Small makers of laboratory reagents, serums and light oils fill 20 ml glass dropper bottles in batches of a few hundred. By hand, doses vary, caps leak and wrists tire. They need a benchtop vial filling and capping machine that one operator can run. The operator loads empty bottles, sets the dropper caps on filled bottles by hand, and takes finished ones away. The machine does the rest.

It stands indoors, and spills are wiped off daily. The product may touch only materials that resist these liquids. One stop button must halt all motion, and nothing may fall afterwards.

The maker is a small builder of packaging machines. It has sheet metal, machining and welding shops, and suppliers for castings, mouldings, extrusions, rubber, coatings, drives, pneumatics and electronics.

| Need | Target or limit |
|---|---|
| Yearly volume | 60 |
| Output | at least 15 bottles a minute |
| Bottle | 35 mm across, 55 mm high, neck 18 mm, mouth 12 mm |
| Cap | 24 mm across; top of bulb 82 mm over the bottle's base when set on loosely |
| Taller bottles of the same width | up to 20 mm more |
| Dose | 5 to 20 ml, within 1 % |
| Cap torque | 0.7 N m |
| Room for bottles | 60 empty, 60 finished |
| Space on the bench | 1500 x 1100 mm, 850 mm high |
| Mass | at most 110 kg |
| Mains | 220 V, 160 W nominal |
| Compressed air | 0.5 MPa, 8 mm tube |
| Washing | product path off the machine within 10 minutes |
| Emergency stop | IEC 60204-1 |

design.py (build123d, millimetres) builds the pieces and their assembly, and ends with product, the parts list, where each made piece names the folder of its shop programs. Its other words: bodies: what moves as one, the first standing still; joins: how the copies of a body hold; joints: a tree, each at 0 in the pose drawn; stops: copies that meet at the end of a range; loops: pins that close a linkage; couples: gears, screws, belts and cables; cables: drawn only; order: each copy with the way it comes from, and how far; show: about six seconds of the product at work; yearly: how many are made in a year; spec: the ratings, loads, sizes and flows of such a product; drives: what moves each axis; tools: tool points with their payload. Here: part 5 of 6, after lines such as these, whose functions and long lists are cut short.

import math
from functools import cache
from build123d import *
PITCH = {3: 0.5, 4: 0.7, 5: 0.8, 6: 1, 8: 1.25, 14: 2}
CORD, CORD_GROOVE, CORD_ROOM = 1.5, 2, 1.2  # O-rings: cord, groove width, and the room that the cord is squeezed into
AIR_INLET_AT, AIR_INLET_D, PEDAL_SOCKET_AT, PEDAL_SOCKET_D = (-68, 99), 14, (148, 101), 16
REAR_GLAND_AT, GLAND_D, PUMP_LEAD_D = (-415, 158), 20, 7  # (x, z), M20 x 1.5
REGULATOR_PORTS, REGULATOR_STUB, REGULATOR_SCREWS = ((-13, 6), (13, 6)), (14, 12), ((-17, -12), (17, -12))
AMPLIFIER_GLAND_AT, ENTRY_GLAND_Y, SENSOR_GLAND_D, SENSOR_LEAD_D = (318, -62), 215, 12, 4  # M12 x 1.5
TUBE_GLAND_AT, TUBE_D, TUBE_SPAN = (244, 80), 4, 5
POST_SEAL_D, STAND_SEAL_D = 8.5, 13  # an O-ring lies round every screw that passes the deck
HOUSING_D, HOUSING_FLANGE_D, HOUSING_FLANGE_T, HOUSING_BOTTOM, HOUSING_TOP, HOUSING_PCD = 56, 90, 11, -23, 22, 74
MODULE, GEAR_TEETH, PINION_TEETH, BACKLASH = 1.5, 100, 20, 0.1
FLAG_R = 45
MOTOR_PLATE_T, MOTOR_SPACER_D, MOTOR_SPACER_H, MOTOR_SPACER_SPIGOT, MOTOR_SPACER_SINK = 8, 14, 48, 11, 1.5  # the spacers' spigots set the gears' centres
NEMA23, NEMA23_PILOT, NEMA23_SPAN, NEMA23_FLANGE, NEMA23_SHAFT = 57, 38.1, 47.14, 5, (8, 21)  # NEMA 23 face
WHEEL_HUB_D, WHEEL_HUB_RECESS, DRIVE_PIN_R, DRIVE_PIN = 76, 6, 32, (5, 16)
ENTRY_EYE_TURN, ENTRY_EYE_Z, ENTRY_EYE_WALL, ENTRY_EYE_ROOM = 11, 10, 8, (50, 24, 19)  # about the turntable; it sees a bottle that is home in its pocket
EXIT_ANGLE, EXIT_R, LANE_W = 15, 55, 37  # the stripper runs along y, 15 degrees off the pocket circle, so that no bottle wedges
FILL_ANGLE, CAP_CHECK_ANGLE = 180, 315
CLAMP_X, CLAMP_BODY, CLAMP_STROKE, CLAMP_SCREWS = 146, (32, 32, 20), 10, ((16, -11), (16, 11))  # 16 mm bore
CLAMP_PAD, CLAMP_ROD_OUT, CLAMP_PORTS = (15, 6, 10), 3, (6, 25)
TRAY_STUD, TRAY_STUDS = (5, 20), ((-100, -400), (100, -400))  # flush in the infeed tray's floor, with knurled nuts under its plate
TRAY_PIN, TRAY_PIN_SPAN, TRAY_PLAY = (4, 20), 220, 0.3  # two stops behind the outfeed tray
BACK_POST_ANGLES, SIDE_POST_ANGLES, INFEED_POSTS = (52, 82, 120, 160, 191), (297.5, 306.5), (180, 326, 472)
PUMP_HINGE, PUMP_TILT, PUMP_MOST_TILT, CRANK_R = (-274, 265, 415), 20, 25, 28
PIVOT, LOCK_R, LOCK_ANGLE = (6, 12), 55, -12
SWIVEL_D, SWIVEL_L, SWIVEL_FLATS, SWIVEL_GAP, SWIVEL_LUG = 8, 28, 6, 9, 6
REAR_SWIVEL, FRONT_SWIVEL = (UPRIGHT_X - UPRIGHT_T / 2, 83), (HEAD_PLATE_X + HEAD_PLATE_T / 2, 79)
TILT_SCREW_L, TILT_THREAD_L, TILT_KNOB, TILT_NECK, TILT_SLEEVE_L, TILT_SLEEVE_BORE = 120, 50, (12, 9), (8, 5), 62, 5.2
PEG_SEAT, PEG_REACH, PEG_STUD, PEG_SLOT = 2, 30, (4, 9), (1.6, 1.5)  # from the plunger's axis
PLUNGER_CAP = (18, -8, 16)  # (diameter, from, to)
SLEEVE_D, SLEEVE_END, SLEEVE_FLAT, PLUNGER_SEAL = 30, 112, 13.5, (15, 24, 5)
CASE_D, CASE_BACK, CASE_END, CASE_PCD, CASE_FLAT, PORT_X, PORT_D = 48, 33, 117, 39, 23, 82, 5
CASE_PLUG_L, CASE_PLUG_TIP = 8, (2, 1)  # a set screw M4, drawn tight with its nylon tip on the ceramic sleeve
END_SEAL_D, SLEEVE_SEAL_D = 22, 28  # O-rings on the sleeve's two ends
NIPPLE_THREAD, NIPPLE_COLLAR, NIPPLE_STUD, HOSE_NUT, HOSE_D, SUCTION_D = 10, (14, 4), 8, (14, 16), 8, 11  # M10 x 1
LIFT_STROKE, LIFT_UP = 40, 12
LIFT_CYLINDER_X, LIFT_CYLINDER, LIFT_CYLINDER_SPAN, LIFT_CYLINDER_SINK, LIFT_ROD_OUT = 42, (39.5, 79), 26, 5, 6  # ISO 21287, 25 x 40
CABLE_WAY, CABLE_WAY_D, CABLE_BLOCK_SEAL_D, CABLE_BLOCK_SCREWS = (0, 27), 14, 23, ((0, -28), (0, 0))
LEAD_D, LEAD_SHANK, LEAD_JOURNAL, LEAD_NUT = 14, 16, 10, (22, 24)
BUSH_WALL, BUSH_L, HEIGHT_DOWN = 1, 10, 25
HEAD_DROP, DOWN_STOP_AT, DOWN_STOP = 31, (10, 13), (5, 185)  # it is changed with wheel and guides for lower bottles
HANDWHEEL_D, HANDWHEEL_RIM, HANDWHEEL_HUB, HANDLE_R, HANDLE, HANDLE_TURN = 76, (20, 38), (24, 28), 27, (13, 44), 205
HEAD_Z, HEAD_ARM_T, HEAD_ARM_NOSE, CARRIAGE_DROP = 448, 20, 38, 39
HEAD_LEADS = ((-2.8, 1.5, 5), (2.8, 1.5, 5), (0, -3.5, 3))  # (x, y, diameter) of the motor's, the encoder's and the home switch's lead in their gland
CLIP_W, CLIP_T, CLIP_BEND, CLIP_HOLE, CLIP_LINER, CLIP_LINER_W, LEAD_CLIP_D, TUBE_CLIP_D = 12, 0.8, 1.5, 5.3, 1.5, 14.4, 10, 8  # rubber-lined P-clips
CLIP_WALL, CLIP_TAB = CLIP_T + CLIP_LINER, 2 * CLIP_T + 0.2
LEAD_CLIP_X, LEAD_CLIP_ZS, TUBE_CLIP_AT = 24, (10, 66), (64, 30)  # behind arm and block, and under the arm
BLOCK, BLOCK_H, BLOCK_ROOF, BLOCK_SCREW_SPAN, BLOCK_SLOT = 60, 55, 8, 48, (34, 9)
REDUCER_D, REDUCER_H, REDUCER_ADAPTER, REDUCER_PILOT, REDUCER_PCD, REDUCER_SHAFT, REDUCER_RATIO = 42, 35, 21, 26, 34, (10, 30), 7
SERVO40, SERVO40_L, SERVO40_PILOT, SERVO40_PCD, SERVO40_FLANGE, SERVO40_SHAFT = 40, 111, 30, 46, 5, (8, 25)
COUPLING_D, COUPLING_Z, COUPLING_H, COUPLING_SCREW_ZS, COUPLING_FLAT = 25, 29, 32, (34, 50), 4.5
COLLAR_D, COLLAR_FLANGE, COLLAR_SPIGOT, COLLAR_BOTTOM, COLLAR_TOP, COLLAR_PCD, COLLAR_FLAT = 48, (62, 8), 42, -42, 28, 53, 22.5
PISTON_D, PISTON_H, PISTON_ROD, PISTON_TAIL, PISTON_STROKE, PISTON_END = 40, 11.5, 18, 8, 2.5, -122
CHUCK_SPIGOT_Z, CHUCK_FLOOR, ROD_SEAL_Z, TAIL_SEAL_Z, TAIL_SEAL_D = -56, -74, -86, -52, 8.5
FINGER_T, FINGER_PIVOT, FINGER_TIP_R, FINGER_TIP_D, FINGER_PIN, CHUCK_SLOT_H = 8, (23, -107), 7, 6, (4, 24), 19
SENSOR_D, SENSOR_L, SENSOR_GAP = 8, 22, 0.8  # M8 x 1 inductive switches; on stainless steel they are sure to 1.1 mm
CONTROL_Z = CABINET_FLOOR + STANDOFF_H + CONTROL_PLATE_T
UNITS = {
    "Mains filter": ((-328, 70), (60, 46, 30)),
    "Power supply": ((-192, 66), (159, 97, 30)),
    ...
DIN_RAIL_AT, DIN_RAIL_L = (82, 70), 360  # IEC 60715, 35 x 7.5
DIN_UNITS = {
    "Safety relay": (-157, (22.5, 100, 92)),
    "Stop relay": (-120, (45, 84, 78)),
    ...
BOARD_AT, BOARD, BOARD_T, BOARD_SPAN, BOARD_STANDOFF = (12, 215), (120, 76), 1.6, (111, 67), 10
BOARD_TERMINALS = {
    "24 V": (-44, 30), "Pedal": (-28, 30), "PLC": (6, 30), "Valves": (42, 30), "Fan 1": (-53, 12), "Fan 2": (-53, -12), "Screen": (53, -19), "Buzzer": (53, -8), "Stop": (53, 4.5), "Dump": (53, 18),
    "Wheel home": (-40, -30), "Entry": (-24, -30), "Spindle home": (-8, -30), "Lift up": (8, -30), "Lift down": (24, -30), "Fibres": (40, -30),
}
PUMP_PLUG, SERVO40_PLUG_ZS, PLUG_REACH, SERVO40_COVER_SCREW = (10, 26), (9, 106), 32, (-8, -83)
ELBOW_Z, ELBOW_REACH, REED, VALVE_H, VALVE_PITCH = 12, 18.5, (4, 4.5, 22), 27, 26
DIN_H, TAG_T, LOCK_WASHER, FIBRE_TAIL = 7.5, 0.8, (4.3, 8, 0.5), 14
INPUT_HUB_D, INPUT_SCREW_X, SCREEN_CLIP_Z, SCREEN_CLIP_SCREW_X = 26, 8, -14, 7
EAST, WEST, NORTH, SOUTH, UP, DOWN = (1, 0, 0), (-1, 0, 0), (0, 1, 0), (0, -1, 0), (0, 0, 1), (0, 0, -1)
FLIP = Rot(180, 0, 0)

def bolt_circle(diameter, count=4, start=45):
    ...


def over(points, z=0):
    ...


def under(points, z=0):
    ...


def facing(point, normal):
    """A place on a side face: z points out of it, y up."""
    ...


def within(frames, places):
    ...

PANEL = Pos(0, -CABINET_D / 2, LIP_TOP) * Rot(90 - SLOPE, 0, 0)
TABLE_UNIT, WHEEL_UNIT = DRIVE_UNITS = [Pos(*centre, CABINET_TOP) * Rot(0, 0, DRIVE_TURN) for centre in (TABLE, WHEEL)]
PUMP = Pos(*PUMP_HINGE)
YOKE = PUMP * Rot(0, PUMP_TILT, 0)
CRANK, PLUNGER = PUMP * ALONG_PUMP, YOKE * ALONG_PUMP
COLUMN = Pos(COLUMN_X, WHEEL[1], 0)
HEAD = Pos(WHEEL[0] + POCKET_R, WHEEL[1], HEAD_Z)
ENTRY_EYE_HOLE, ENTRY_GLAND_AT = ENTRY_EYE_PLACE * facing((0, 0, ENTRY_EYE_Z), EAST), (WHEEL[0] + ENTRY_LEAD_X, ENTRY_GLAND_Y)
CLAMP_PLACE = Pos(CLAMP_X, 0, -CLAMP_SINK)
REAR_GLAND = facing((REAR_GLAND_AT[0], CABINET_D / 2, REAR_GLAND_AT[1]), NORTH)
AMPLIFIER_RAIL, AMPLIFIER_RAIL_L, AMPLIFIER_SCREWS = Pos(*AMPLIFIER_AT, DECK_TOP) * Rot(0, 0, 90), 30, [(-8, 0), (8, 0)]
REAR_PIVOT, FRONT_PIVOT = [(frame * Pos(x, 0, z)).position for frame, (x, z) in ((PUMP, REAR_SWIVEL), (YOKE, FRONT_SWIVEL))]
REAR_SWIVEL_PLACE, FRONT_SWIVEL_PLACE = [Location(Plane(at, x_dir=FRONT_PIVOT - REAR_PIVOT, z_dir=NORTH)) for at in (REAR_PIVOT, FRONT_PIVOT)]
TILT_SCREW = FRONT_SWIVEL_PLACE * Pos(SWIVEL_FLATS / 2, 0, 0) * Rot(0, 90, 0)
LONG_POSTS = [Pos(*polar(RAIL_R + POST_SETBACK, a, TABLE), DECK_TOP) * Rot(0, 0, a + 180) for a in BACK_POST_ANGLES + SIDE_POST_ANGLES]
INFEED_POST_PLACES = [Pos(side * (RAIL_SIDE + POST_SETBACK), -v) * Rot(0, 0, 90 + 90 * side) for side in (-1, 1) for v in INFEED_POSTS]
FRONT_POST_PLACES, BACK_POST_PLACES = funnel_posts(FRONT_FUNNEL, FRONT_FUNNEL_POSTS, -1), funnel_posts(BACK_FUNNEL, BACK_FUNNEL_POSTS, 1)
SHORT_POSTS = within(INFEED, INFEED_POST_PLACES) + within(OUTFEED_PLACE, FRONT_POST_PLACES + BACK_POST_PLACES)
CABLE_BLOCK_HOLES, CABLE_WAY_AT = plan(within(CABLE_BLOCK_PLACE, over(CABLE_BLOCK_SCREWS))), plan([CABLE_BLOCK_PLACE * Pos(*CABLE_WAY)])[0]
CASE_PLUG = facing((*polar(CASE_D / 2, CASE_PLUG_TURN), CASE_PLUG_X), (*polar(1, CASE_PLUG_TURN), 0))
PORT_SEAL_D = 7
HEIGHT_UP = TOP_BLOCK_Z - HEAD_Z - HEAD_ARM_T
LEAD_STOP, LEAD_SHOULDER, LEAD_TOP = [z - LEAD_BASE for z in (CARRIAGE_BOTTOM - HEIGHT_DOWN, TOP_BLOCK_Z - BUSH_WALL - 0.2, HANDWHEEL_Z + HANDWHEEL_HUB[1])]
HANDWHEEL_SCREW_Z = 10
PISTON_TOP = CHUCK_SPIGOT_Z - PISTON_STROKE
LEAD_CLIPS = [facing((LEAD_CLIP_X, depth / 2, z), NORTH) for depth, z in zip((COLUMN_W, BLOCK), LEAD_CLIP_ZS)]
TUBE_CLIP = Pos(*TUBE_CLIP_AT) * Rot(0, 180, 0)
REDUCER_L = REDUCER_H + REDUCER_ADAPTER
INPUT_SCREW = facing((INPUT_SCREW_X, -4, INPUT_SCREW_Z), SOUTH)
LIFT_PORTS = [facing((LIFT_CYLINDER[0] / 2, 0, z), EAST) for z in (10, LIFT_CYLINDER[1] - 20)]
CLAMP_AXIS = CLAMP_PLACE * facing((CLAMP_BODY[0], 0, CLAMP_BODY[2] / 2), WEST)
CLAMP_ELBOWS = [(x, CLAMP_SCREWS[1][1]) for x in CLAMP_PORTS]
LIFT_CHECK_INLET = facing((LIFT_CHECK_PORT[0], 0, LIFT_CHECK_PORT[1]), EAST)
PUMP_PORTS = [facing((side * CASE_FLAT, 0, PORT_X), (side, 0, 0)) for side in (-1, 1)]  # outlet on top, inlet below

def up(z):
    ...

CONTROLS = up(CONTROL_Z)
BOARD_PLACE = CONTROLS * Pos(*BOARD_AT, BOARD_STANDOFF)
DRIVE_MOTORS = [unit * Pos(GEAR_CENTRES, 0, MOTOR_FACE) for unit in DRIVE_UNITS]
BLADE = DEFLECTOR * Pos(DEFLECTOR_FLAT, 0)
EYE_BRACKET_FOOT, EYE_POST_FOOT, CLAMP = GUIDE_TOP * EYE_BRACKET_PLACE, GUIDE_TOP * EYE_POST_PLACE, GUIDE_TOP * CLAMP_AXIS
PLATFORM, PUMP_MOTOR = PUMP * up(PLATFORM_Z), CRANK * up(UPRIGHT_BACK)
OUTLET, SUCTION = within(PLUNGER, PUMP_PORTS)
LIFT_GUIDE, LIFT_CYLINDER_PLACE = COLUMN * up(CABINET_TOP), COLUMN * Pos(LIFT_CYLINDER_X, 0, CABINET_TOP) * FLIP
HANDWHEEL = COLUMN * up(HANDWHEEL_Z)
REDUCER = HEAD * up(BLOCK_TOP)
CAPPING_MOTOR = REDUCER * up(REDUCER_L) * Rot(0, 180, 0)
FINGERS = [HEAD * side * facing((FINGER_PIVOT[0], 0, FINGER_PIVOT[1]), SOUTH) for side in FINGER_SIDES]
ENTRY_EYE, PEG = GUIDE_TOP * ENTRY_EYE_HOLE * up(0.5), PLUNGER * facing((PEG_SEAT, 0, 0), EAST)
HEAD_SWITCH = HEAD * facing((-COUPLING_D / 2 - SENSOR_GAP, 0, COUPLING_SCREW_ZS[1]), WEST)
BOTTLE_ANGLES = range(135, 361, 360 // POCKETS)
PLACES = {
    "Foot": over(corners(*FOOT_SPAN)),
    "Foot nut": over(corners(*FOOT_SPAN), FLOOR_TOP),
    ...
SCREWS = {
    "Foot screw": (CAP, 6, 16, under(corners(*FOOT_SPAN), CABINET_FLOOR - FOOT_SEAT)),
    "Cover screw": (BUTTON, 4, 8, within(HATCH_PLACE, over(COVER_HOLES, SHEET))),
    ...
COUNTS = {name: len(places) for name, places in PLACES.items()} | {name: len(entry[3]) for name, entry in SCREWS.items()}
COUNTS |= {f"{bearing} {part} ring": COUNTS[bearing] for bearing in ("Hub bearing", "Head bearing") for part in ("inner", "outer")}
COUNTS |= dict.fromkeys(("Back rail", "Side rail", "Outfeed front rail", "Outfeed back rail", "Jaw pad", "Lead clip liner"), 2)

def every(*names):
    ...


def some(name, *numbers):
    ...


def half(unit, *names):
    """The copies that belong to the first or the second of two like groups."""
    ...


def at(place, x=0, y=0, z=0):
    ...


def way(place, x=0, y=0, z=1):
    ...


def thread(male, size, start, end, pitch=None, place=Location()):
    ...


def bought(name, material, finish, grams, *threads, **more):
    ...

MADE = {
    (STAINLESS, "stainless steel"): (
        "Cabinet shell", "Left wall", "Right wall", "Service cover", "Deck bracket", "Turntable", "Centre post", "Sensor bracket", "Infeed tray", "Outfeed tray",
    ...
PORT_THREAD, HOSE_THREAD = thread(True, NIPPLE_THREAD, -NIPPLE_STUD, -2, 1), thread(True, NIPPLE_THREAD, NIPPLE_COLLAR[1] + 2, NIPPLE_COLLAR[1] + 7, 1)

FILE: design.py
PLANNED_THREADS = {
    "Pump case": [thread(False, NIPPLE_THREAD, 0, SLEEVE_D / 2 - CASE_FLAT, 1, port) for port in PUMP_PORTS],
    "Outlet nipple": [PORT_THREAD, HOSE_THREAD],
    "Inlet barb": [PORT_THREAD],
    "Nozzle nipple": [HOSE_THREAD],
    "Hose nut": [thread(False, NIPPLE_THREAD, 0, 9, 1)],
    "Swivel nut": [thread(False, 5, -SWIVEL_FLATS / 2, SWIVEL_FLATS / 2, place=Rot(0, 90, 0))],
    "Lead screw": [thread(True, LEAD_D, LEAD_STOP + 4.15, LEAD_SHOULDER)],
    "Lead nut": [thread(False, LEAD_D, 0, LEAD_NUT[1])],
    "Motor plate": [thread(False, SENSOR_D, 0, MOTOR_PLATE_T, 1, Pos(FLAG_R, 0))],
    "Back guide": [thread(False, SENSOR_D, 0, ENTRY_EYE_WALL, 1, ENTRY_EYE_HOLE)],
    "Drive peg": [thread(True, PEG_STUD[0], -PEG_STUD[1], -1.5)],
    "Plunger cap": [thread(False, PEG_STUD[0], PEG_SEAT, -PLUNGER_CAP[0] / 2, place=Rot(0, 90, 0))],
    "Head block": [thread(False, SENSOR_D, 0, (COLLAR_SPIGOT - BLOCK) / 2, 1, facing((-BLOCK / 2, 0, COUPLING_SCREW_ZS[1] - HEAD_ARM_T), WEST))],
}
# Clinch parts are of the hardened kinds that are sold for stainless sheet.
CLINCHED = {"Foot nut": "CLINCH M6", "Cover nut": "CLINCH M4", "Plate standoff": "STANDOFF M4x8", "Earth stud": "STUD M4x12", "Tray stud": "STUD M%dx%d" % TRAY_STUD}
STANDARD = {
    "Tray nut": "DIN466 M5", "Down stop": "ROD M%dx%d" % DOWN_STOP, "Down stop nut": "ISO4032 M5",
    "Earth nut": "ISO4032 M4", "Fan nut": "ISO4032 M4", "Inlet nut": "ISO4032 M3", "Switch nut": "ISO4035 M8x1", "Fibre nut": "ISO4035 M6", "Guide washer": "ISO7089 M6",
    "Hub bearing outer ring": "BEARING 6004", "Hub bearing inner ring": "BEARING 6004", "Head bearing outer ring": "BEARING 6001", "Head bearing inner ring": "BEARING 6001",
    "Drive pin": "ISO2338 %dx%d" % DRIVE_PIN, "Tray pin": "ISO2338 %dx%d" % TRAY_PIN, "Pivot pin": "ISO2338 %dx%d" % PIVOT, "Finger pin": "ISO2338 %dx%d" % FINGER_PIN,
} | {name: f"{standard} M{size}x{length}" for name, (standard, size, length, _) in SCREWS.items()}
O_RINGS = {"End seal": END_SEAL_D, "Port seal": PORT_SEAL_D, "Lid seal": PISTON_D, "Piston seal": PISTON_D, "Rod seal": PISTON_ROD, "Tail seal": TAIL_SEAL_D,
           "Housing seal": HOUSING_D, "Cable block seal": CABLE_BLOCK_SEAL_D, "Sleeve seal": SLEEVE_SEAL_D, "Post seal": POST_SEAL_D, "Stand seal": STAND_SEAL_D}

TABLE_MOTOR = "brushless gear motor 24 V 25 W, 60:1, 0.9 N m at 50 rpm, NEMA 23 face, Hall sensors"
WHEEL_MOTOR = "closed-loop stepper motor 57 x 78, 24 V 3 A, 1.2 N m, with encoder"
PUMP_SERVO = "AC servo motor 60 mm, 200 W, 0.64 N m, 3000 rpm, with encoder"
CAPPING_SERVO = "AC servo motor 40 mm, 100 W, 0.32 N m, 3000 rpm, with encoder"
PLANETARY = "planetary reducer 42 mm, 7:1, 8 N m"
LIFT_AIR, CLAMP_AIR = "compact air cylinder ISO 21287, bore 25, stroke 40, magnetic piston, elastic cushions", "free-mount air cylinder 16 x 10, inside thread M4"
BALL_BEARING = "high-misalignment spherical plain bearing 6 x 16, ball 10 wide, 27 degrees, stainless, PTFE lined"
E_STOP, MAINS_SWITCH = "emergency stop switch 22 mm, metal collar, mushroom 40 mm, 2 NC, 24 V 3 A", "rotary mains switch 22 mm, 2-pole, 250 V 10 A, plate 30 x 30"
BUZZER, TOUCH_SCREEN = "panel buzzer with red lamp 22 mm, 24 V 20 mA", "7-inch touch screen 24 V 6 W, with fixing clips"
RESET_BUTTON = "push button 22 mm, blue, flush, 1 NO, 24 V 3 A"
GLAND, BULKHEAD = "nylon cable gland M20 x 1.5 with sealing ring, IP68", "push-in bulkhead union M14 x 1, 8 mm tube, 10 bar"
SOCKET, P_CLIP = "GX16 panel socket, 4 pins, 5 A", "P-clip %d mm, band 12 wide, rubber-lined steel, M5"
BARREL, BARREL_NUT, GLAND_THREAD = thread(True, 22, -12, 0, 1.5), thread(False, 22, 0, 6, 1.5), thread(True, GLAND_D, -8, 0, 1.5)
REGULATOR_THREADS = [thread(False, 4, 0, -10, place=place) for place in under(REGULATOR_SCREWS)]
BLACK, GREY = "black plastic", "light grey plastic"
BOUGHT = {
    "Foot": bought("tapered rubber foot 38 x 25 for a screw M6", "rubber", "grey rubber", 26),
    "Earth tag": bought("ring terminal M4, 1.5 mm2", "copper", "tin", 1),
    "Earth washer": bought("toothed lock washer M4", "steel", "zinc steel", 0.1),
    "Fan": bought("fan 60 x 25, 24 V 2 W", "pbt", BLACK, 64),
    "Mains inlet": bought("IEC 60320 C14 inlet 250 V 10 A with fuse T4 A", "pa6", BLACK, 18),
    "Air inlet": bought(BULKHEAD, "brass", "nickel", 30, thread(True, AIR_INLET_D, -18, 0, 1)),
    "Air inlet nut": bought(BULKHEAD, "brass", "nickel", 3, thread(False, AIR_INLET_D, 0, 4, 1)),
    "Pedal socket": bought(SOCKET, "zinc", "nickel", 12, thread(True, PEDAL_SOCKET_D, -10, 0, 1)),
    "Pedal socket nut": bought(SOCKET, "brass", "nickel", 2, thread(False, PEDAL_SOCKET_D, 0, 3, 1)),
    "Rear gland": bought(GLAND, "pa6", BLACK, 13, GLAND_THREAD),
    "Rear gland nut": bought(GLAND, "pa6", BLACK, 2, thread(False, GLAND_D, 0, 5, 1.5)),
    "Head gland": bought(f"{GLAND}, insert for two 5 mm leads and one of 3 mm", "pa6", GREY, 13, GLAND_THREAD),
    "Tube gland": bought(f"{GLAND}, insert for four 4 mm tubes", "pa6", GREY, 13, GLAND_THREAD),
    "Sensor gland": bought("cable gland M12 x 1.5, cable 3.5 to 7 mm, nylon, IP68, with sealing ring", "pa6", GREY, 4, thread(True, SENSOR_GLAND_D, -8, 0, 1.5)),
    "Lead clip": bought(P_CLIP % LEAD_CLIP_D, "zinc steel", "zinc steel", 5.4),
    "Lead clip liner": bought(P_CLIP % LEAD_CLIP_D, "rubber", "black rubber", 1.1, flexible=True),
    "Tube clip": bought(P_CLIP % TUBE_CLIP_D, "zinc steel", "zinc steel", 4.9),
    "Tube clip liner": bought(P_CLIP % TUBE_CLIP_D, "rubber", "black rubber", 0.9, flexible=True),
    "Plate pin": bought("shoulder screw 5 x 5, M4", "steel", "blackened steel", 3, thread(True, 4, 0, -6)),
    "Reset button": bought(RESET_BUTTON, "pa6", "#1f56b4 plastic", 35, BARREL),
    "Reset nut": bought(RESET_BUTTON, "pa6", BLACK, 2, BARREL_NUT),
    "Touch screen": bought(TOUCH_SCREEN, "abs", BLACK, 600),
    "Screen clip": bought(TOUCH_SCREEN, "steel", "zinc steel", 4, thread(False, 4, -2, 2, place=Pos(SCREEN_CLIP_SCREW_X, 0))),
    "Mains switch": bought(MAINS_SWITCH, "pa6", BLACK, 35, BARREL),
    "Mains switch nut": bought(MAINS_SWITCH, "pa6", BLACK, 2, BARREL_NUT),
    "Buzzer": bought(BUZZER, "pc", "#8c1c16 plastic", 22, BARREL),
    "Buzzer nut": bought(BUZZER, "pa6", BLACK, 2, BARREL_NUT),
    "Stop collar": bought(E_STOP, "zinc", "chrome", 24, BARREL),
    "Stop head": bought(E_STOP, "pa6", "#d8282c plastic", 14),
    "Stop nut": bought(E_STOP, "pa6", GREY, 4, BARREL_NUT),
    "Stop contacts": bought(E_STOP, "pa6", GREY, 28),
    "Mains filter": bought("mains filter 250 V 6 A", "steel", "zinc steel", 110),
    "Power supply": bought("power supply 220 V to 24 V, 150 W, 6.5 A, with fixing ears", "aluminium", "aluminium", 480),
    "Table drive": bought("reversing brushless motor drive 24 V 5 A", "aluminium", "black paint", 160),
    "Wheel drive": bought("closed-loop stepper drive 24 V 5 A", "aluminium", "black paint", 280),
    "Pump drive": bought("AC servo drive 220 V 200 W, 6 A peak", "aluminium", "dark grey paint", 800),
    "Capping drive": bought("AC servo drive 220 V 100 W, 4 A peak, torque limit", "aluminium", "dark grey paint", 800),
    "Valve manifold": bought("valve manifold with one 5/3 (exhaust centre, twin outlet) and two 5/2 solenoid valves, 24 V 3 W, push-in ports, throttle silencers", "aluminium", "aluminium", 720),
    "Air regulator": bought("air filter regulator 0.5 MPa with gauge, bowl and drain cock, push-in ports at the back", "aluminium", GREY, 260, *REGULATOR_THREADS),
    "Dump valve": bought("3/2 solenoid dump valve 24 V 3 W, push-in ports, silencer", "aluminium", "aluminium", 150),
    "Earth bar": bought("earth bar, 7 ways, 4 mm2, with fixing ears", "brass", "brass", 85),
    "Lowering regulator": bought("relieving air regulator 0.02 to 0.2 MPa with gauge and reverse check, push-in ports at the back", "aluminium", GREY, 190, *REGULATOR_THREADS),
    "DIN rail": bought(f"DIN rail 35 x 7.5, {DIN_RAIL_L} long", "steel", "zinc steel", 125),
    "Amplifier rail": bought(f"DIN rail 35 x 7.5, {AMPLIFIER_RAIL_L} long", "steel", "zinc steel", 10),
    "Breaker": bought("circuit breaker 2-pole, C6, with rail clip", "pa6", "white plastic", 210),
    "Safety relay": bought("safety relay 24 V 2 W, two channels, monitored manual reset, 3 NO and 1 NC contacts 6 A, with rail clip", "pa6", "yellow plastic", 190),
    "Stop relay": bought("safety contactor 24 V, 3 poles 9 A and a mirror contact, with rail clip", "pa6", "yellow plastic", 330),
    "PLC": bought("PLC 24 V 8 W, 16 inputs, 16 outputs, 4 pulse axes, with rail clip", "abs", "dark grey plastic", 450),
    "Terminal row": bought("terminal row, 12 ways, 500 V 24 A, with rail clips", "pa6", GREY, 90),
    "Fibre amplifier": bought("fibre optic sensor amplifier 24 V 40 mA, with rail clip", "pc", BLACK, 25),
    "Fibre head": bought("reflective optical fibre head M6", "brass", "nickel", 5, thread(True, 6, -11, FIBRE_TAIL)),
    "Home switch": bought("inductive proximity sensor M8 x 1, 24 V 10 mA, range 2 mm", "stainless steel", "nickel", 10, thread(True, SENSOR_D, 0, SENSOR_L, 1)),
    "Entry sensor": bought("photoelectric sensor M8 x 1 for clear glass, 24 V 10 mA, range 10 mm", "stainless steel", "nickel", 10, thread(True, SENSOR_D, 0, SENSOR_L, 1)),
    "Reed switch": bought("cylinder reed sensor 24 V 10 mA, with clamp screw", "pa6", BLACK, 2),
    "Board standoff": bought("brass standoff M3 x 10, male-female", "brass", "brass", 2, thread(True, 3, 0, -6), thread(False, 3, BOARD_STANDOFF, BOARD_STANDOFF - 6)),
    "Hub clip": bought("bore circlip DIN 472 42 x 1.75, groove 44.5 x 1.85", "spring steel", "blackened steel", 5.4, flexible=True),
    "Collar clip": bought("bore circlip DIN 472 28 x 1.2, groove 29.4 x 1.3", "spring steel", "blackened steel", 1.8, flexible=True),
    "Gear clip": bought("shaft circlip DIN 471 20 x 1.2, groove 19 x 1.3", "spring steel", "blackened steel", 1.3, flexible=True),
    "Spindle clip": bought("shaft circlip DIN 471 12 x 1, groove 11.5 x 1.1", "spring steel", "blackened steel", 0.5, flexible=True),
    "Hub seal": bought("rotary shaft seal 25 x 42 x 7, type A, nbr", "rubber NBR", "black rubber", 12),
    "Plunger seal": bought("lip seal 15 x 24 x 5, FKM", "rubber FKM", "black rubber", 2),
    "Union seal": bought("spring-energised PTFE rotary lip seal 18 x 22 x 3, 10 bar", "ptfe", "dark grey plastic", 0.6),
    "Rod wiper": bought("rod wiper 16 x 22 x 3/4, metal case, nbr", "rubber NBR", "black rubber", 2),
    "Gear key": bought("feather key DIN 6885 A, 6 x 6 x 14", "steel", "steel", 3.6),
    "Table motor": bought(TABLE_MOTOR, "aluminium", "black paint", 1080),
    "Table motor shaft": bought(TABLE_MOTOR, "steel", "steel", 20),
    "Wheel motor": bought(WHEEL_MOTOR, "steel", "black paint", 1100),
    "Wheel motor shaft": bought(WHEEL_MOTOR, "steel", "steel", 20),
    "Pump motor": bought(PUMP_SERVO, "aluminium", "black paint", 930),
    "Pump motor shaft": bought(PUMP_SERVO, "steel", "steel", 68),
    "Capping motor": bought(CAPPING_SERVO, "aluminium", "#303032 paint", 530),
    "Capping motor shaft": bought(CAPPING_SERVO, "steel", "steel", 22),
    "Reducer case": bought(PLANETARY, "aluminium", "aluminium", 250, *[thread(False, 4, 0, -10, place=place) for place in under(bolt_circle(REDUCER_PCD)) + over(bolt_circle(SERVO40_PCD), REDUCER_L)]),
    "Reducer output": bought(PLANETARY, "steel", "steel", 80),
    "Reducer input": bought(PLANETARY, "steel", "steel", 80, thread(False, 3, -4.5, -14, place=INPUT_SCREW)),
    "Lift cylinder": bought(LIFT_AIR, "aluminium", "aluminium", 215, *[thread(False, 5, 0, -5, place=port) for port in LIFT_PORTS]),
    "Lift piston": bought(LIFT_AIR, "stainless steel", "stainless steel", 42, thread(False, 6, 0, -12, place=up(LIFT_CYLINDER[1] + LIFT_ROD_OUT))),
    "Clamp cylinder": bought(CLAMP_AIR, "aluminium", "aluminium", 42, *[thread(False, 5, 0, -5, place=port) for port in within(CLAMP_AXIS.inverse() * CLAMP_PLACE, over(CLAMP_ELBOWS, CLAMP_BODY[2]))]),
    "Clamp piston": bought(CLAMP_AIR, "stainless steel", "stainless steel", 9, thread(False, 4, 0, -9, place=up(CLAMP_BODY[0] + CLAMP_ROD_OUT))),
    "Clamp pad": bought("rubber buffer 15 x 6, stud M4 x 10", "rubber", "black rubber", 3, thread(True, 4, 0, -CLAMP_PAD[2])),
    "Elbow": bought("push-in elbow M5, 4 mm tube, swivelling, 10 bar", "brass", "nickel", 5, thread(True, 5, 0, -4)),
    "Throttle": bought("one-way flow control elbow M5, meter-in, 4 mm tube, 10 bar", "brass", "nickel", 7, thread(True, 5, 0, -4)),
    "Lift check": bought("pilot-operated check valve M5, pilot port for 4 mm tube, 10 bar", "brass", "nickel", 21, thread(True, 5, 0, -4), thread(False, 5, 0, -5, place=LIFT_CHECK_INLET)),
    "Ball ring": bought(BALL_BEARING, "stainless steel", "stainless steel", 3),
    "Ball": bought(BALL_BEARING, "stainless steel", "chrome", 5),
    "Plunger": bought("lapped alumina plunger, 15 mm, with port flat", "ceramic", "white", 66),
    "Pump sleeve": bought("lapped alumina sleeve 15 x 30 x 79, two ports", "ceramic", "white", 160),
    "Case plug": bought("set screw with nylon tip M4 x 8, socket 2", "steel", "blackened steel", 0.5, thread(True, 4, CASE_PLUG_TIP[1], CASE_PLUG_L)),
    "Tilt screw": bought("knurled-head screw M5 x 120, stainless", "stainless steel", "stainless steel", 28, thread(True, 5, -TILT_SCREW_L, TILT_THREAD_L - TILT_SCREW_L)),
    "Clamping lever": bought("adjustable clamping lever M5 x 20, lever 45 mm, zinc", "zinc", "black paint", 37, thread(True, 5, 0, -20)),
    "Ball bush": bought("linear ball bush 16 x 28 x 37, standard, 774 N", "steel", "steel", 69),
    "Plain bush": bought("flanged plain bush 10 x 12 x 10, flange 18, plastic", "acetal", "dark grey plastic", 1),
    "Post bush": bought("flanged plain bush 8 x 10 x 10, flange 15, plastic", "acetal", "dark grey plastic", 0.5),
    "Handwheel": bought("disc handwheel 76 mm with handle, bore 10, steel hub", "bakelite", BLACK, 140, thread(False, 5, 0, (LEAD_JOURNAL - HANDWHEEL_HUB[0]) / 2, place=facing((HANDWHEEL_HUB[0] / 2, 0, HANDWHEEL_SCREW_Z), EAST))),
    "Handwheel washer": bought("large washer DIN 9021 M5", "steel", "zinc steel", 1.5),
    "Bottle": bought("glass dropper bottle 20 ml", "glass", "clear", 36, prop=True),
    "Dropper cap": bought("dropper cap 18 mm", "pp", BLACK, 5, prop=True),
}

pieces = {name: {"folder": name.lower().replace(" ", "_"), "material": material, "finish": finish} for (material, finish), names in MADE.items() for name in names}
for name, threads in PLANNED_THREADS.items():
    pieces[name]["threads"] = threads
pieces["Deflector blade"]["flexible"] = True
pieces |= {name: {"bought": size, "material": "hardened stainless steel", "finish": "stainless steel"} for name, size in CLINCHED.items()}
pieces |= {name: {"bought": size} for name, size in STANDARD.items()} | BOUGHT
pieces |= {name: {"bought": f"ORING {outer - 2 * CORD:g}x{CORD}", "material": "rubber FKM", "finish": "black rubber"} for name, outer in O_RINGS.items()}

# Bodies
TURNING = ("Hub spindle", "Hub bearing inner ring", "Hub inner spacer", "Gear ring", "Gear key", "Gear", "Gear clip")
bodies = {
    "frame": ["Cabinet shell-1", "Deck-1"],
    "turntable": half(1, *TURNING) + every("Turntable", "Turntable screw", "Post bush"),
    "table rotor": half(1, "Pinion", "Pinion screw") + every("Table motor shaft"),
    "star wheel": half(2, *TURNING) + every("Home flag", "Wheel hub", "Hub screw", "Drive pin", "Star wheel", "Wheel cap", "Wheel screw"),
    "wheel rotor": half(2, "Pinion", "Pinion screw") + every("Wheel motor shaft"),
    "bottle clamp": every("Clamp piston", "Clamp jaw", "Clamp pad"),
    "crank": every("Pump motor shaft", "Crank cup", "Cup screw", "Ball ring"),
    "pump head": every("Head plate", "Tilt cheek", "Tilt cheek screw", "Pivot pin", "Tilt lock screw", "Case flange", "Flange screw", "Pump case", "Case screw", "Case plug",
                       "Pump sleeve", "End seal", "Sleeve seal", "Plunger seal", "Port seal", "Outlet nipple", "Inlet barb") + ["Hose nut-1"],
    "plunger": every("Plunger", "Plunger cap", "Drive peg"),
    "ball": every("Ball"),
    "rear swivel": every("Swivel nut"),
    "front swivel": every("Swivel eye"),
    "tilt screw": every("Tilt screw", "Tilt sleeve"),
    "column": every("Lift piston", "Cross plate", "Cross plate screw", "Lift rod", "Foot block", "Foot block screw", "Top block", "Top block screw", "Plain bush"),
    "handwheel": every("Lead screw", "Handwheel", "Handwheel set screw", "Handwheel washer", "Handwheel screw"),
    "head": every("Carriage", "Carriage lock screw", "Lead nut", "Lead nut screw", "Air collar", "Collar screw", "Head bearing outer ring", "Head spacer", "Collar clip", "Head block", "Block screw",
                  "Union seal", "Lantern ring", "Seal retainer", "Reducer case", "Reducer screw", "Capping motor", "Capping motor screw",
                  "Down stop", "Down stop nut", "Lead clip", "Lead clip liner", "Tube clip", "Tube clip liner", "Clip screw") + ["Home switch-2", "Switch nut-2", "Elbow-4", "Throttle-2"],
    "spindle": every("Capping spindle", "Head bearing inner ring", "Head inner spacer", "Spindle clip", "Lid seal", "Coupling", "Coupling screw", "Reducer output", "Chuck body", "Chuck screw", "Finger pin"),
    "capping rotor": every("Capping motor shaft", "Reducer input", "Input screw"),
    "chuck piston": every("Chuck piston", "Piston seal", "Rod seal", "Tail seal", "Chuck nose"),
    **{f"finger {k}": half(k, "Chuck finger", "Chuck jaw", "Jaw pad", "Jaw screw") for k in (1, 2)},
    **{f"bottle {k + 1}": [copy] for k, copy in enumerate(every("Bottle"))},
}
CAPPED = BOTTLE_ANGLES.index(CAP_CHECK_ANGLE) + 1
bodies[f"bottle {CAPPED}"] += every("Dropper cap")

# Joins; a fence is its two rails and their posts
LONG, SHORT = every("Long post"), every("Short post")
FUNNEL_START = len(INFEED_POST_PLACES)
FENCES = {
    "Back rail": LONG[:len(BACK_POST_ANGLES)] + SHORT[:len(INFEED_POSTS)],
    "Side rail": LONG[len(BACK_POST_ANGLES):] + SHORT[len(INFEED_POSTS):FUNNEL_START],
    "Outfeed front rail": SHORT[FUNNEL_START:FUNNEL_START + len(FRONT_POST_PLACES)],
    "Outfeed back rail": SHORT[FUNNEL_START + len(FRONT_POST_PLACES):],
}


def joined(kind, copies, others):
    """Each copy to one piece, or copy by copy to as many."""
    return [[copy, others[k * len(others) // len(copies)], kind] for k, copy in enumerate(copies)]


joins = [
    *joined("weld", every("Left wall", "Right wall"), every("Cabinet shell")),
    *[[copy, pillar, "weld"] for name, pillars in FENCES.items() for copy in every(name) for pillar in pillars],
    *joined("press", every("Foot nut", "Cover nut", "Plate standoff", "Earth stud"), every("Cabinet shell")),
    *joined("snap", every(*DIN_UNITS), every("DIN rail")),
    *joined("snap", every("Fibre amplifier"), every("Amplifier rail")),
    *joined("press", every("Hub bearing outer ring"), every("Bearing housing")),
    *joined("press", every("Hub bearing inner ring"), every("Hub spindle")),
    *joined("press", every("Hub seal"), every("Bearing housing")),
    *joined("snap", every("Hub clip"), every("Bearing housing")),
    *joined("snap", every("Gear clip"), every("Hub spindle")),
    ["Post bush-1", "Hub spindle-1", "press"],
    *joined("press", every("Rod wiper"), every("Deck")),
    *joined("press", every("Tray pin"), every("Outfeed plate")),
    ["Drive pin-1", "Wheel hub-1", "press"],
    *joined("press", every("Tray stud"), every("Infeed tray")),
    ["Outfeed tray-1", "Outfeed plate-1", "rests"],
    ["Ball ring-1", "Crank cup-1", "press"],
    ["Plunger-1", "Plunger cap-1", "glue"],  # epoxy, in a jig that holds the flat square to the peg's hole
    ["Plunger seal-1", "Case flange-1", "press"],
    *joined("press", every("Pivot pin"), every("Tilt cheek")),
    ["Tilt sleeve-1", "Tilt screw-1", "glue"],  # retaining compound on the plain shank
    ["Post arm-1", "Nozzle post-1", "clamp"],
    ["Needle arm-1", "Needle-1", "clamp"],
    ["Nozzle nipple-1", "Needle-1", "weld"],
    *joined("clamp", every("Reed switch"), every("Lift cylinder")),
    ["Plain bush-1", "Foot block-1", "press"],
    *joined("press", some("Plain bush", 2, 3), every("Top block")),
    *joined("press", every("Head bearing outer ring"), every("Air collar")),
    *joined("press", every("Head bearing inner ring"), every("Capping spindle")),
    ["Collar clip-1", "Air collar-1", "snap"],
    *joined("press", every("Union seal"), every("Air collar")),
    ["Spindle clip-1", "Capping spindle-1", "snap"],
    ["Reducer input-1", "Capping motor shaft-1", "clamp"],
    ["Chuck nose-1", "Chuck piston-1", "snap"],
    *joined("press", every("Finger pin"), every("Chuck body")),
    *joined("glue", every("Jaw pad"), every("Chuck jaw")),
    ["Dropper cap-1", f"Bottle-{CAPPED}", "rests"],
]


# Joints
def joint(name, kind, on, place, limits=None, moves=None, **more):
    return {"name": name, "type": kind, "on": on, "moves": moves or name, "at": at(place), "axis": way(place)} | ({"range": limits} if limits else {}) | more


def tilt_span(tilt):
    """The distance between the swivels of the tilt screw."""
    return ((PUMP * Rot(0, tilt, 0) * Pos(FRONT_SWIVEL[0], 0, FRONT_SWIVEL[1])).position - REAR_PIVOT).length


GEAR_RATIO = GEAR_TEETH / PINION_TEETH
LEAD = PITCH[LEAD_D] / 360
PUMP_STROKE = 2 * CRANK_R * math.sin(math.radians(PUMP_MOST_TILT))  # 4.2 ml a turn; 3.4 ml as it is set
BALL_TRAVEL = 2 * CRANK_R * (1 - math.cos(math.radians(PUMP_MOST_TILT)))
FINGER_SWING = math.degrees(math.asin(PISTON_STROKE / (FINGER_PIVOT[0] - FINGER_TIP_R)))
FILLING, LEAVING = BOTTLE_ANGLES.index(FILL_ANGLE), BOTTLE_ANGLES.index(360)
LEAVING_R, LEAVING_TURNS = 70, ((EXIT_ANGLE, 0), (26, -6.3), (38, -18), (45, -29.5))  # (wheel, bottle): seen from the wheel, the stripper takes a bottle out along an arc


def bottle_joint(k, place):
    name, carrier = f"bottle {k + 1}", "star wheel" if k < len(BOTTLE_ANGLES) else "frame"
    if k == LEAVING:
        return joint(name, "turn-slide", carrier, place * Pos(0, -LEAVING_R), {"slide": [0, 10]}, loose=True, after={"lift": LIFT_UP, "height": HEIGHT_UP})
    return joint(name, "slide", carrier, place, [0, 10], loose=True, **({"after": {"star wheel": EXIT_ANGLE}} if k == FILLING else {}))


joints = [
    joint("turntable", "hinge", "frame", TABLE_UNIT),
    joint("table rotor", "hinge", "frame", DRIVE_MOTORS[0]),
    joint("star wheel", "hinge", "frame", WHEEL_UNIT),
    joint("wheel rotor", "hinge", "frame", DRIVE_MOTORS[1]),
    joint("bottle clamp", "slide", "frame", CLAMP * up(CLAMP_BODY[0]), [0, CLAMP_STROKE]),
    joint("crank", "hinge", "frame", PUMP_MOTOR),
    joint("pump tilt", "hinge", "frame", PUMP * Rot(-90, 0, 0), [-PUMP_TILT, PUMP_MOST_TILT - PUMP_TILT], "pump head", holds_by=["Tilt lock screw-1", "Fixed cheek-1"]),
    joint("plunger", "turn-slide", "pump head", PLUNGER * up(CASE_BACK), {"slide": [-round(PUMP_STROKE + 0.1, 1), 0]}),
    joint("ball", "slide", "plunger", YOKE, [-0.5, round(BALL_TRAVEL + 0.1, 1)]),
    joint("rear swivel", "hinge", "frame", REAR_SWIVEL_PLACE, [-9, 3]),
    joint("front swivel", "hinge", "pump head", FRONT_SWIVEL_PLACE, [-3, 14]),
    joint("tilt screw", "screw", "rear swivel", TILT_SCREW, [round((tilt_span(tilt) - tilt_span(PUMP_TILT)) * 360 / PITCH[5]) for tilt in (0, PUMP_MOST_TILT)], pitch=PITCH[5]),
    joint("lift", "slide", "frame", LIFT_GUIDE, [LIFT_UP - LIFT_STROKE, LIFT_UP], "column"),
    joint("handwheel", "hinge", "column", HANDWHEEL, [-HEIGHT_UP / LEAD, HEIGHT_DOWN / LEAD]),
    joint("height", "slide", "column", COLUMN * up(HEAD_Z), [-HEIGHT_DOWN, HEIGHT_UP], "head"),  # the lead screw locks itself, and the carriage is clamped once it is set
    joint("spindle", "hinge", "head", HEAD),
    joint("capping rotor", "hinge", "head", REDUCER * up(REDUCER_L)),
    joint("chuck", "slide", "spindle", HEAD * up(PISTON_TOP), [0, PISTON_STROKE], "chuck piston"),
    *[joint(f"finger {k + 1}", "hinge", "spindle", place * FLIP, [0, round(FINGER_SWING + 0.05, 1)]) for k, place in enumerate(FINGERS)],
    *[bottle_joint(k, place) for k, place in enumerate(PLACES["Bottle"])],
]
loops = [
    {"between": ["ball", "crank"], "type": "ball", "at": at(PUMP), "axis": UP},
    {"between": ["tilt screw", "front swivel"], "at": at(FRONT_SWIVEL_PLACE), "axis": way(TILT_SCREW)},
    *[{"between": ["chuck piston", f"finger {k + 1}"], "type": "slot", "at": at(place, FINGER_TIP_R - FINGER_PIVOT[0]), "axis": way(place), "along": EAST} for k, place in enumerate(FINGERS)],
]
couples = [
    {"follows": "table rotor", "drive": "turntable", "ratio": -GEAR_RATIO, "between": ["Pinion-1", "Gear-1"]},
    {"follows": "wheel rotor", "drive": "star wheel", "ratio": -GEAR_RATIO, "between": ["Pinion-2", "Gear-2"]},
    {"follows": "capping rotor", "drive": "spindle", "ratio": REDUCER_RATIO, "between": ["Reducer input-1", "Reducer output-1"], "unit": True},
    {"follows": "height", "drive": "handwheel", "ratio": -LEAD, "between": ["Lead nut-1", "Lead screw-1"]},
]
stops = [
    {"joint": "pump tilt", "at": -PUMP_TILT, "between": ["Tilt lock screw-1", "Fixed cheek-1"]},
    {"joint": "pump tilt", "at": PUMP_MOST_TILT - PUMP_TILT, "between": ["Tilt lock screw-1", "Fixed cheek-1"]},
    {"joint": "height", "at": HEIGHT_UP, "between": ["Carriage-1", "Top block-1"]},
    {"joint": "height", "at": -HEIGHT_DOWN, "between": ["Lead nut-1", "Lead screw-1"]},
]

# Air at 0.5 MPa. The lift is lowered with 0.05 MPa, so that the head floats on the cap with about 80 N, and follows it down;
# a throttle at the cylinder meters the air in that raises it, and a pilot-operated check valve lets that air out only while the lowering side is fed.
AIR = 0.5
push = lambda bore_d, rod=0: round(AIR * math.pi * (bore_d ** 2 - rod ** 2) / 4)
drives = [
    {"joint": "turntable", "by": ["Table motor-1", "Table motor shaft-1"], "rated": 4, "peak": 4.3, "speed": 60, "brake": False},
    {"joint": "star wheel", "by": ["Wheel motor-1", "Wheel motor shaft-1"], "rated": 4, "peak": 5.5, "speed": 180, "brake": False},
    {"joint": "crank", "by": ["Pump motor-1", "Pump motor shaft-1"], "rated": 0.64, "peak": 1.9, "speed": 2700, "brake": False},
    {"joint": "spindle", "by": ["Capping motor-1", "Capping motor shaft-1"], "rated": 2.1, "peak": 6, "speed": 2400, "brake": False},
    {"joint": "lift", "by": ["Lift cylinder-1", "Lift piston-1"], "rated": push(25, 10), "peak": push(25, 10), "speed": 80, "brake": False},
    {"joint": "bottle clamp", "by": ["Clamp cylinder-1", "Clamp piston-1"], "rated": push(16, 6), "peak": push(16), "speed": 50, "brake": False},
    {"joint": "chuck", "by": ["Chuck body-1", "Chuck piston-1"], "rated": push(PISTON_D, PISTON_ROD) - push(PISTON_TAIL), "peak": push(PISTON_D, PISTON_TAIL), "speed": 15, "brake": False},
]


# Order of assembly
def put(copies, direction=None, travel=40):
    return {"put": copies} | ({"from": list(direction), "travel": travel} if direction else {})


def group(name, *steps):
    return {"group": name, "steps": list(steps)}


def drive_in(name, *numbers):
    """Screws that go in along their axes, one step for each way."""
    _, _, length, places = SCREWS[name]
    ways = {}
    for number in numbers or range(1, len(places) + 1):
        ways.setdefault(tuple(value + 0.0 for value in way(places[number - 1])), []).append(f"{name}-{number}")
    return [put(copies, direction, length + 12) for direction, copies in ways.items()]


def along(name, *numbers, travel=40, z=1):
    """Copies that come along their own z, one by one."""
    return [put([f"{name}-{number}"], way(PLACES[name][number - 1], z=z), travel) for number in numbers or range(1, COUNTS[name] + 1)]


def bearing(name, number, direction, travel=60):
    return put([f"{name} outer ring-{number}", f"{name} inner ring-{number}"], direction, travel)

def spindle_unit(k):
    return group(
        f"spindle unit {k}", put(half(k, "Bearing housing")), bearing("Hub bearing", 2 * k - 1, UP), put(half(k, "Hub spacer", "Hub inner spacer"), UP, 50), bearing("Hub bearing", 2 * k, UP),
        put(half(k, "Hub clip"), UP), put(half(k, "Hub seal"), UP), put(half(k, "Housing seal"), UP), put(half(k, "Hub spindle"), UP, 80))  # the press bears on the lower inner ring


def gear_steps(k):
    return [put(half(k, "Gear ring"), DOWN), *along("Gear key", k, travel=20), put(half(k, "Gear"), DOWN), put(half(k, "Gear clip"), DOWN)]


def motor_unit(k, motor):
    return [
        group(f"motor {k}", put(every(motor, f"{motor} shaft")), put(half(k, "Pinion"), UP), *drive_in("Pinion screw", k), put(half(k, "Motor plate"), UP, 50), *drive_in("Drive motor screw", *range(4 * k - 3, 4 * k + 1))),
        put(half(k, "Motor spacer"), DOWN, 60), put([f"@motor {k}"], DOWN, 80), *drive_in("Motor plate screw", *range(3 * k - 2, 3 * k + 1))]


def fence(name):
    posts = dict(zip(LONG + SHORT, LONG_POSTS + SHORT_POSTS))
    return group(name.lower(), put(every(name)), *[put([pillar], way(posts[pillar], -1, 0, 0), 20) for pillar in FENCES[name]])


def behind_panel(copies, travel, *first):
    """Comes down into the cabinet, forward, and up to the back of the panel."""
    return {"put": copies, "path": [*first, way(PANEL, z=-travel), [0, 100, 0], [0, 0, 200]]}


TO_HEAD, TO_CRANK = way(PLUNGER), way(PLUNGER, z=-1)
cabinet_steps = [
    put(every("Cabinet shell")), put(every("Foot nut"), UP, 20), put(every("Cover nut"), SOUTH, 20), put(every("Plate standoff", "Earth stud"), DOWN, 20),
    put(every("Left wall"), WEST), put(every("Right wall"), EAST), put(every("Foot"), DOWN), *drive_in("Foot screw"),
    put(some("Earth washer", 1, 2), UP, 20), put(some("Earth tag", 1, 2), UP, 20), put(every("Earth nut"), UP, 20),
    put(every("Fan"), EAST), *drive_in("Fan screw"), put(every("Fan nut"), EAST, 20),
    put(every("Mains inlet", "Air inlet", "Pedal socket"), WEST), *drive_in("Inlet screw"), put(every("Inlet nut", "Air inlet nut", "Pedal socket nut"), EAST, 30),
    put(every("Rear gland"), NORTH), put(every("Rear gland nut"), SOUTH, 20), put(every("Air regulator", "Lowering regulator"), EAST), *drive_in("Regulator screw"),
    put(every("Reset button"), EAST, 60), put(every("Reset nut"), WEST, 50), put(every("Plate pin"), UP, 20),
    put(every("Touch screen", "Mains switch", "Buzzer", "Stop collar"), way(PANEL), 60), put(every("Stop head"), way(PANEL)),
    behind_panel(every("Mains switch nut", "Buzzer nut", "Stop nut"), 45), behind_panel(every("Stop contacts"), 10),
    *[behind_panel([copy], 25, way(place, 6, 0, 0)) for copy, place in zip(every("Screen clip"), PLACES["Screen clip"])], behind_panel(every("Screen clip screw"), 35),
]
control_steps = [
    group("controls", put(every("Control plate")), put(every(*UNITS, "DIN rail", "Board standoff"), UP), *drive_in("Unit screw"), *drive_in("DIN rail screw"), put(every(*DIN_UNITS), UP),
          put(every("IO board"), UP), *drive_in("Board screw")),
    {"put": ["@controls"], "path": [[0, 16, 0], [0, 0, 15], [0, 290, 0]]}, *drive_in("Control plate screw"),
]
drive_steps = [
    put(every("Deck")), put(every("Sensor gland", "Tube gland"), UP), put(every("Post seal", "Stand seal", "Rod wiper"), UP, 20),
    put(["Earth washer-3"], DOWN, 20), put(["Earth tag-3"], DOWN, 20), *drive_in("Earth screw"),
    spindle_unit(1), spindle_unit(2), put(["@spindle unit 1"], DOWN, 60), put(["@spindle unit 2"], DOWN, 60), *drive_in("Housing screw"),
    *gear_steps(1), *gear_steps(2), *drive_in("Home flag"), *motor_unit(1, "Table motor"), *motor_unit(2, "Wheel motor"), *along("Home switch", 1), *along("Switch nut", 1),
]
track_steps = [
    put(every("Track"), UP, 50), put(every("Turntable"), UP), *drive_in("Turntable screw"), put(every("Post bush"), UP, 20), put(every("Centre post"), UP, 120), *drive_in("Centre post screw"),
    group("deflector", put(every("Deflector block")), put(every("Deflector blade"), way(BLADE, 1, 0, 0), 20), *drive_in("Blade screw")), put(["@deflector"], UP), *drive_in("Deflector screw"),
    group("clamp", put(every("Clamp cylinder", "Clamp piston")), put(every("Clamp jaw"), WEST), put(every("Clamp pad"), WEST, 20)),
    group("front guide", put(every("Front guide")), put(every("Sensor post", "Sensor bracket"), UP), *drive_in("Sensor post screw"), *drive_in("Sensor bracket screw"),
          *along("Fibre head"), *along("Fibre nut", travel=20), put(["@clamp"], UP), *drive_in("Clamp screw")),
    group("back guide", put(every("Back guide")), put(every("Entry sensor"), way(ENTRY_EYE, z=-1), 30), {"put": ["Switch nut-3"], "path": [way(ENTRY_EYE, z=SENSOR_L), [0, 0, -30]]}),
    put(["@front guide"], UP), put(["@back guide"], UP), put(every("Guide washer"), UP, 20), *drive_in("Guide screw"),
    put(every("Wheel hub"), UP), *drive_in("Hub screw"), put(every("Drive pin"), UP), put(every("Star wheel"), UP, 180), put(every("Wheel cap"), UP), *drive_in("Wheel screw"),
    put(every("Amplifier rail"), UP), *drive_in("Amplifier rail screw"), *along("Fibre amplifier"),
    put(every("Plate spacer"), UP), *[fence(name) for name in FENCES],
    group("infeed", put(every("Infeed plate")), put(["@back rail"], UP, 80), put(["@side rail"], UP, 80), *drive_in("Short post screw", *range(1, FUNNEL_START + 1))),
    group("outfeed", put(every("Outfeed plate")), put(every("Tray pin"), UP, 20), put(["@outfeed front rail"], UP), put(["@outfeed back rail"], UP), *drive_in("Short post screw", *range(FUNNEL_START + 1, len(SHORT) + 1))),
    put(["@infeed"], UP, 100), put(["@outfeed"], UP, 100), *drive_in("Tray plate screw"), *drive_in("Long post screw"),
]
lift_steps = [
    group("cable block", put(every("Cable block")), put(every("Head gland"), UP), put(every("Cable block seal"), DOWN, 20)), put(["@cable block"], UP), *drive_in("Cable block screw"),
    group("lift guide", put(every("Lift guide")), put(every("Bush keeper"), DOWN), *drive_in("Keeper screw"), put(some("Ball bush", 1, 2), UP, 90), put(every("Bush spacer"), UP, 60),
          put(some("Ball bush", 3, 4), UP, 50)),
    put(["@lift guide"], DOWN), *drive_in("Lift guide screw"),
    group("lift cylinder", put(every("Lift cylinder", "Lift piston")), *along("Reed switch", travel=15), put(every("Lift check"), EAST, 20), *along("Elbow", 3, travel=20), *along("Throttle", 1, travel=20)),
    put(["@lift cylinder"], DOWN), *drive_in("Lift cylinder screw"),
    put(every("Lift rod"), UP, 140), put(every("Cross plate"), DOWN), *drive_in("Cross plate screw"),
    put(every("Pump post", "Nozzle post"), UP), *drive_in("Stand screw"), put(every("Deck bracket"), DOWN), *drive_in("Bracket screw"),
]
head_steps = [
    put(every("Foot block"), UP, 260), *drive_in("Foot block screw"), *along("Elbow", 1, 2, travel=20), put(["Plain bush-1"], UP), put(every("Lead screw"), UP),
    group("piston", put(every("Chuck piston")), put(every("Piston seal", "Tail seal"), UP), put(every("Rod seal"), DOWN, 50), put(every("Chuck nose"), DOWN)),
    *[group(f"finger {k}", put(half(k, "Chuck finger")), put(half(k, "Chuck jaw"), inward, 20), *drive_in("Jaw screw", k), put(half(k, "Jaw pad"), inward, 20)) for k, inward in ((1, WEST), (2, EAST))],
    group("lid", put(every("Capping spindle")), put(every("Lid seal"), DOWN, 20)),
    group("chuck", put(every("Chuck body")), put(["@piston"], UP, 100), put(["@finger 1"], EAST), put(["@finger 2"], WEST), *along("Finger pin", travel=45)),
    group("collar", put(every("Air collar")), *[put([copy], UP, 80) for k in (1, 2) for copy in (f"Union seal-{2 * k - 1}", f"Lantern ring-{k}", f"Union seal-{2 * k}")],
          put(every("Seal retainer"), UP, 60), bearing("Head bearing", 1, UP), put(every("Head spacer", "Head inner spacer"), UP), bearing("Head bearing", 2, UP),
          put(every("Collar clip"), UP), put(["@lid"], DOWN, 100),  # the press bears on the upper inner ring
          put(every("Spindle clip"), UP), put(every("Coupling"), UP), *drive_in("Coupling screw", 1), *along("Elbow", 4, travel=20), *along("Throttle", 2, travel=20)),
    group("capping drive", put(every("Reducer case", "Reducer output", "Reducer input")), put(every("Capping motor", "Capping motor shaft"), UP), *drive_in("Capping motor screw"),
          *drive_in("Input screw"), put(every("Head block"), DOWN, 70), *drive_in("Reducer screw")),
    group("head", put(every("Carriage")), put(every("Lead nut"), DOWN), *drive_in("Lead nut screw"), *drive_in("Carriage lock screw"), put(["@collar"], DOWN, 80), *drive_in("Collar screw"),
          put(["@capping drive"], UP, 60), *drive_in("Block screw"), *drive_in("Coupling screw", 2), *along("Home switch", 2), *along("Switch nut", 2),
          put(every("Lead clip", "Lead clip liner"), NORTH, 20), put(every("Tube clip", "Tube clip liner"), DOWN, 20), *drive_in("Clip screw"), put(every("Down stop"), DOWN, 20), put(every("Down stop nut"), DOWN, 180),
          put(["@chuck"], DOWN, 20), put(every("Chuck screw"), DOWN, 120)),  # and off again this way, for its O-rings
    put(["@head"], UP, 320),
    group("top block", put(every("Top block")), put(["Plain bush-2"], DOWN, 20), put(["Plain bush-3"], UP, 20)), put(["@top block"], UP, 70), *drive_in("Top block screw"),
    put(every("Handwheel"), UP), *drive_in("Handwheel set screw"), put(every("Handwheel washer"), UP, 20), *drive_in("Handwheel screw"),
]
pump_steps = [
    group("crank", put(every("Crank cup")), put(every("Ball ring", "Ball"), DOWN, 20)),
    group("plunger", put(every("Plunger cap")), put(every("Plunger"), TO_HEAD)),
    group("pump case", put(every("Pump case")), put(every("End seal"), TO_CRANK, 100), put(every("Pump sleeve"), TO_CRANK, 100), *along("Port seal", travel=25),
          put(every("Outlet nipple"), way(OUTLET), 25), put(every("Inlet barb"), way(SUCTION), 25), *along("Hose nut", 1, travel=25)),
    group("wet end", put(every("Case flange")), put(every("Plunger seal"), TO_HEAD, 20), put(every("Sleeve seal"), TO_HEAD, 20), put(["@pump case"], TO_HEAD), *drive_in("Case screw"),
          put(every("Case plug"), way(PLUNGER * CASE_PLUG), 20), put(["@plunger"], TO_CRANK, 110)),
    group("pump head", put(every("Head plate")), put(every("Tilt cheek"), TO_CRANK), *drive_in("Tilt cheek screw"), put(every("Swivel eye"), SOUTH)),
    group("pump", put(every("Pump upright")), put(every("Pump motor", "Pump motor shaft"), WEST), *drive_in("Pump motor screw"), put(["@crank"], EAST), *drive_in("Cup screw"),
          put(every("Fixed cheek"), EAST), *drive_in("Fixed cheek screw"), put(["@pump head"], TO_HEAD, 80),
          *along("Pivot pin", travel=20), *drive_in("Tilt lock screw"),
          put(every("Swivel nut"), SOUTH), put(every("Tilt sleeve"), UP, 20), put(every("Tilt screw"), way(TILT_SCREW), 130),
          put(["@wet end"], TO_HEAD, 60), put(every("Flange screw"), TO_HEAD, 100), put(every("Drive peg"), way(PEG), 60)),  # and out again this way, for washing
    put(every("Pump platform"), UP), *drive_in("Platform screw"), put(["@pump"], UP), *drive_in("Upright screw"),
]
nozzle_steps = [
    put(every("Post arm"), UP), put(every("Needle arm"), UP), *drive_in("Arm screw"),
    group("nozzle", put(every("Needle")), put(every("Nozzle nipple"), UP, 20), *along("Hose nut", 2, travel=25)), put(["@nozzle"], UP, 80), *along("Clamping lever", travel=30),
]
UNDER_CHUCK = f"Bottle-{LEAVING + 1}"
RAISED = {copy: [0, 0, LIFT_UP] for name in ("column", "handwheel", "head", "spindle", "capping rotor", "chuck piston", "finger 1", "finger 2") for copy in bodies[name]}
order = [
    *cabinet_steps, group("deck", *drive_steps, *track_steps, *lift_steps, *head_steps, *pump_steps), put(["@deck"], UP, 200), *drive_in("Wall screw"),
    *control_steps, put(every("Service cover"), NORTH), *drive_in("Cover screw"),
    group("infeed tray", put(every("Infeed tray")), put(every("Tray stud"), UP, 25)), put(["@infeed tray"], UP, 90), put(every("Tray nut"), DOWN, 20), put(every("Outfeed tray"), UP, 70),
    # In use the turntable brings the bottles, after all else is built
    {"put": [UNDER_CHUCK], "path": [[0, 0, 35], [0, -60, 0]], "aside": RAISED}, put([copy for copy in every("Bottle") if copy != UNDER_CHUCK], UP, 70), put(every("Dropper cap"), UP),
    *nozzle_steps,
]


# Cables and hoses
def cable(diameter, *route, finish="black rubber", bend=4):
    """Runs straight between the corners of its route, and round them in bends of so many diameters. A corner names its body if that is not the frame."""
    spots, owners = [Vector(*corner[:3]) for corner in route], [(*corner, "frame")[3] for corner in route]
    legs = [b - a for a, b in zip(spots, spots[1:])]
    mark = lambda k, spot, leg: [owners[k], [round(value, 1) for value in spot], [round(value, 3) for value in leg.normalized()]]
    through = [mark(0, spots[0], legs[0])]
    for k, (before, after) in enumerate(zip(legs, legs[1:]), 1):
        room = min(before.length * (0.95 if k == 1 else 0.49), after.length * (0.95 if k == len(legs) - 1 else 0.49))
        trim = min(max(bend * diameter * math.tan(math.radians(before.get_angle(after)) / 2), diameter), room)
        through += [mark(k, spots[k] - before.normalized() * trim, before), mark(k, spots[k] + after.normalized() * trim, after)]
    return {"d": diameter, "finish": finish, "through": through + [mark(-1, spots[-1], legs[-1])]}


def on(body, *points):
    return [(*point, body) for point in points]


def unit_terminal(name, x, side):
    (cx, cy), (_, width, height) = UNITS[name]
    return cx + x, cy + side * (width / 2 - 6), CONTROL_Z + height


def rail_terminal(name, x, side):
    middle, (_, width, height) = DIN_UNITS[name]
    return DIN_RAIL_AT[0] + middle + x, DIN_RAIL_AT[1] + side * 0.45 * width, CONTROL_Z + DIN_H - 3 + 0.7 * height


def board_terminal(name):
    return at(BOARD_PLACE, *BOARD_TERMINALS[name], BOARD_T)


def regulator_port(place, outlet, run):
    return leave(place, -REGULATOR_STUB[1], -run, *REGULATOR_PORTS[outlet])


def valve_port(valve, side, twin=0):
    (x, y), (_, _, height) = UNITS["Valve manifold"]
    return x + VALVE_PITCH * valve + 4.5 * twin, y + side * 10, CONTROL_Z + height + VALVE_H


def rise(terminal, z):
    return terminal, (*terminal[:2], z)


def drop(terminal, z):
    return rise(terminal, z)[::-1]


def leave(place, start, run, x=0, y=0):
    return at(place, x, y, start), at(place, x, y, start + run)


def wire(diameter, start, end, z, *via, **more):
    """From one terminal up to the height z, across, and down to another."""
    return cable(diameter, *rise(start, z), *[(*point, z) for point in via], *drop(end, z), **more)


def through_deck(hole, x, y, top, bottom):
    """Down through a gland, off its middle."""
    spot = Pos(*hole) * Pos(x, y)
    return at(spot, z=top), at(spot, z=bottom)


def elbow(number, run, kind="Elbow"):
    return leave(PLACES[kind][number - 1] * facing((0, 0, ELBOW_Z), EAST), ELBOW_REACH, run)


def earth(way_number, end, z, *via):
    """From a way of the earth bar to a unit's earth terminal."""
    return wire(3, unit_terminal("Earth bar", 8 * way_number, 1), end, z, *via, **EARTH)


def motor_socket(k, length):
    return leave(DRIVE_MOTORS[k] * facing((0, 0, 20 - length), WEST), NEMA23 / 2 + 8, 22)[::-1]


def through_clip(clip, bundle, x, z, reach):
    """Along a clip on the head, off the middle of its bundle."""
    return on("head", *[at(HEAD * clip, x, y, bundle / 2 + CLIP_WALL + z) for y in reach])


def cable_loop(k, x, z, bottom):
    """From the clip on the arm, in a loop that follows lift and height, to the gland on the cable block."""
    gland_x, gland_y, _ = HEAD_LEADS[k]
    return *through_clip(LEAD_CLIPS[0], LEAD_CLIP_D, x, z, (14, 7 * k - 48)), (235, 135, 378 + 7 * k), *through_deck(CABLE_WAY_AT, gland_x, gland_y, 368 + 7 * k, bottom)


def motor_lead(k, x, bottom):
    """From a plug of the capping motor, and down through the clip on the head block."""
    z, upper = PLUG_ZS[k], through_clip(LEAD_CLIPS[1], LEAD_CLIP_D, x, 0, (PLUG_ZS[k] - 12 - HEAD_Z - LEAD_CLIP_ZS[1], -12))
    return *on("head", (PLUG_X, 17, z), (PLUG_X + 10, 44, z)), *upper, *cable_loop(k, x, 0, bottom)


def tube_loop(side, reach, bottom, *start):
    """The same for the chuck's tubes: through the clip under the arm, to their gland."""
    clipped = through_clip(TUBE_CLIP, TUBE_CLIP_D, -side * TUBE_D / 2, 0, (-reach, 40))
    return *on("head", *start), *clipped, (222 + 6 * side, 165, 385), *through_deck(TUBE_GLAND_AT, side * TUBE_OFF, TUBE_OFF, 305, bottom)


TUBE, EARTH = {"finish": "clear"}, {"finish": "#7fae2a plastic"}
TUBE_OFF = TUBE_SPAN / 2
DUMP = CONTROLS * Pos(*UNITS["Dump valve"][0])
PLUG_X = HEAD.position.X - SERVO40 / 2 - PLUG_REACH + 8
PLUG_ZS = [at(CAPPING_MOTOR, z=-z)[2] for z in SERVO40_PLUG_ZS]
VALVE_PLUG, DUMP_PLUG = at(CONTROLS * Pos(*UNITS["Valve manifold"][0]), 0, 50, 24 + VALVE_H + 8), at(DUMP, -15, 0, 66)
PUMP_LEAD = (-432, 277, 443), (-432, 322, 443), (-325, 322, 425), (-333, 322, 340), (-333, 324, 190), (-345, 352, REAR_GLAND_AT[1]), *leave(REAR_GLAND, 65, -107)  # behind the upright and its post
SWITCH_LEAD = on("head", *leave(HEAD_SWITCH, SENSOR_L, 12), (112, 59.7, 498), (182, 59.7, 496))
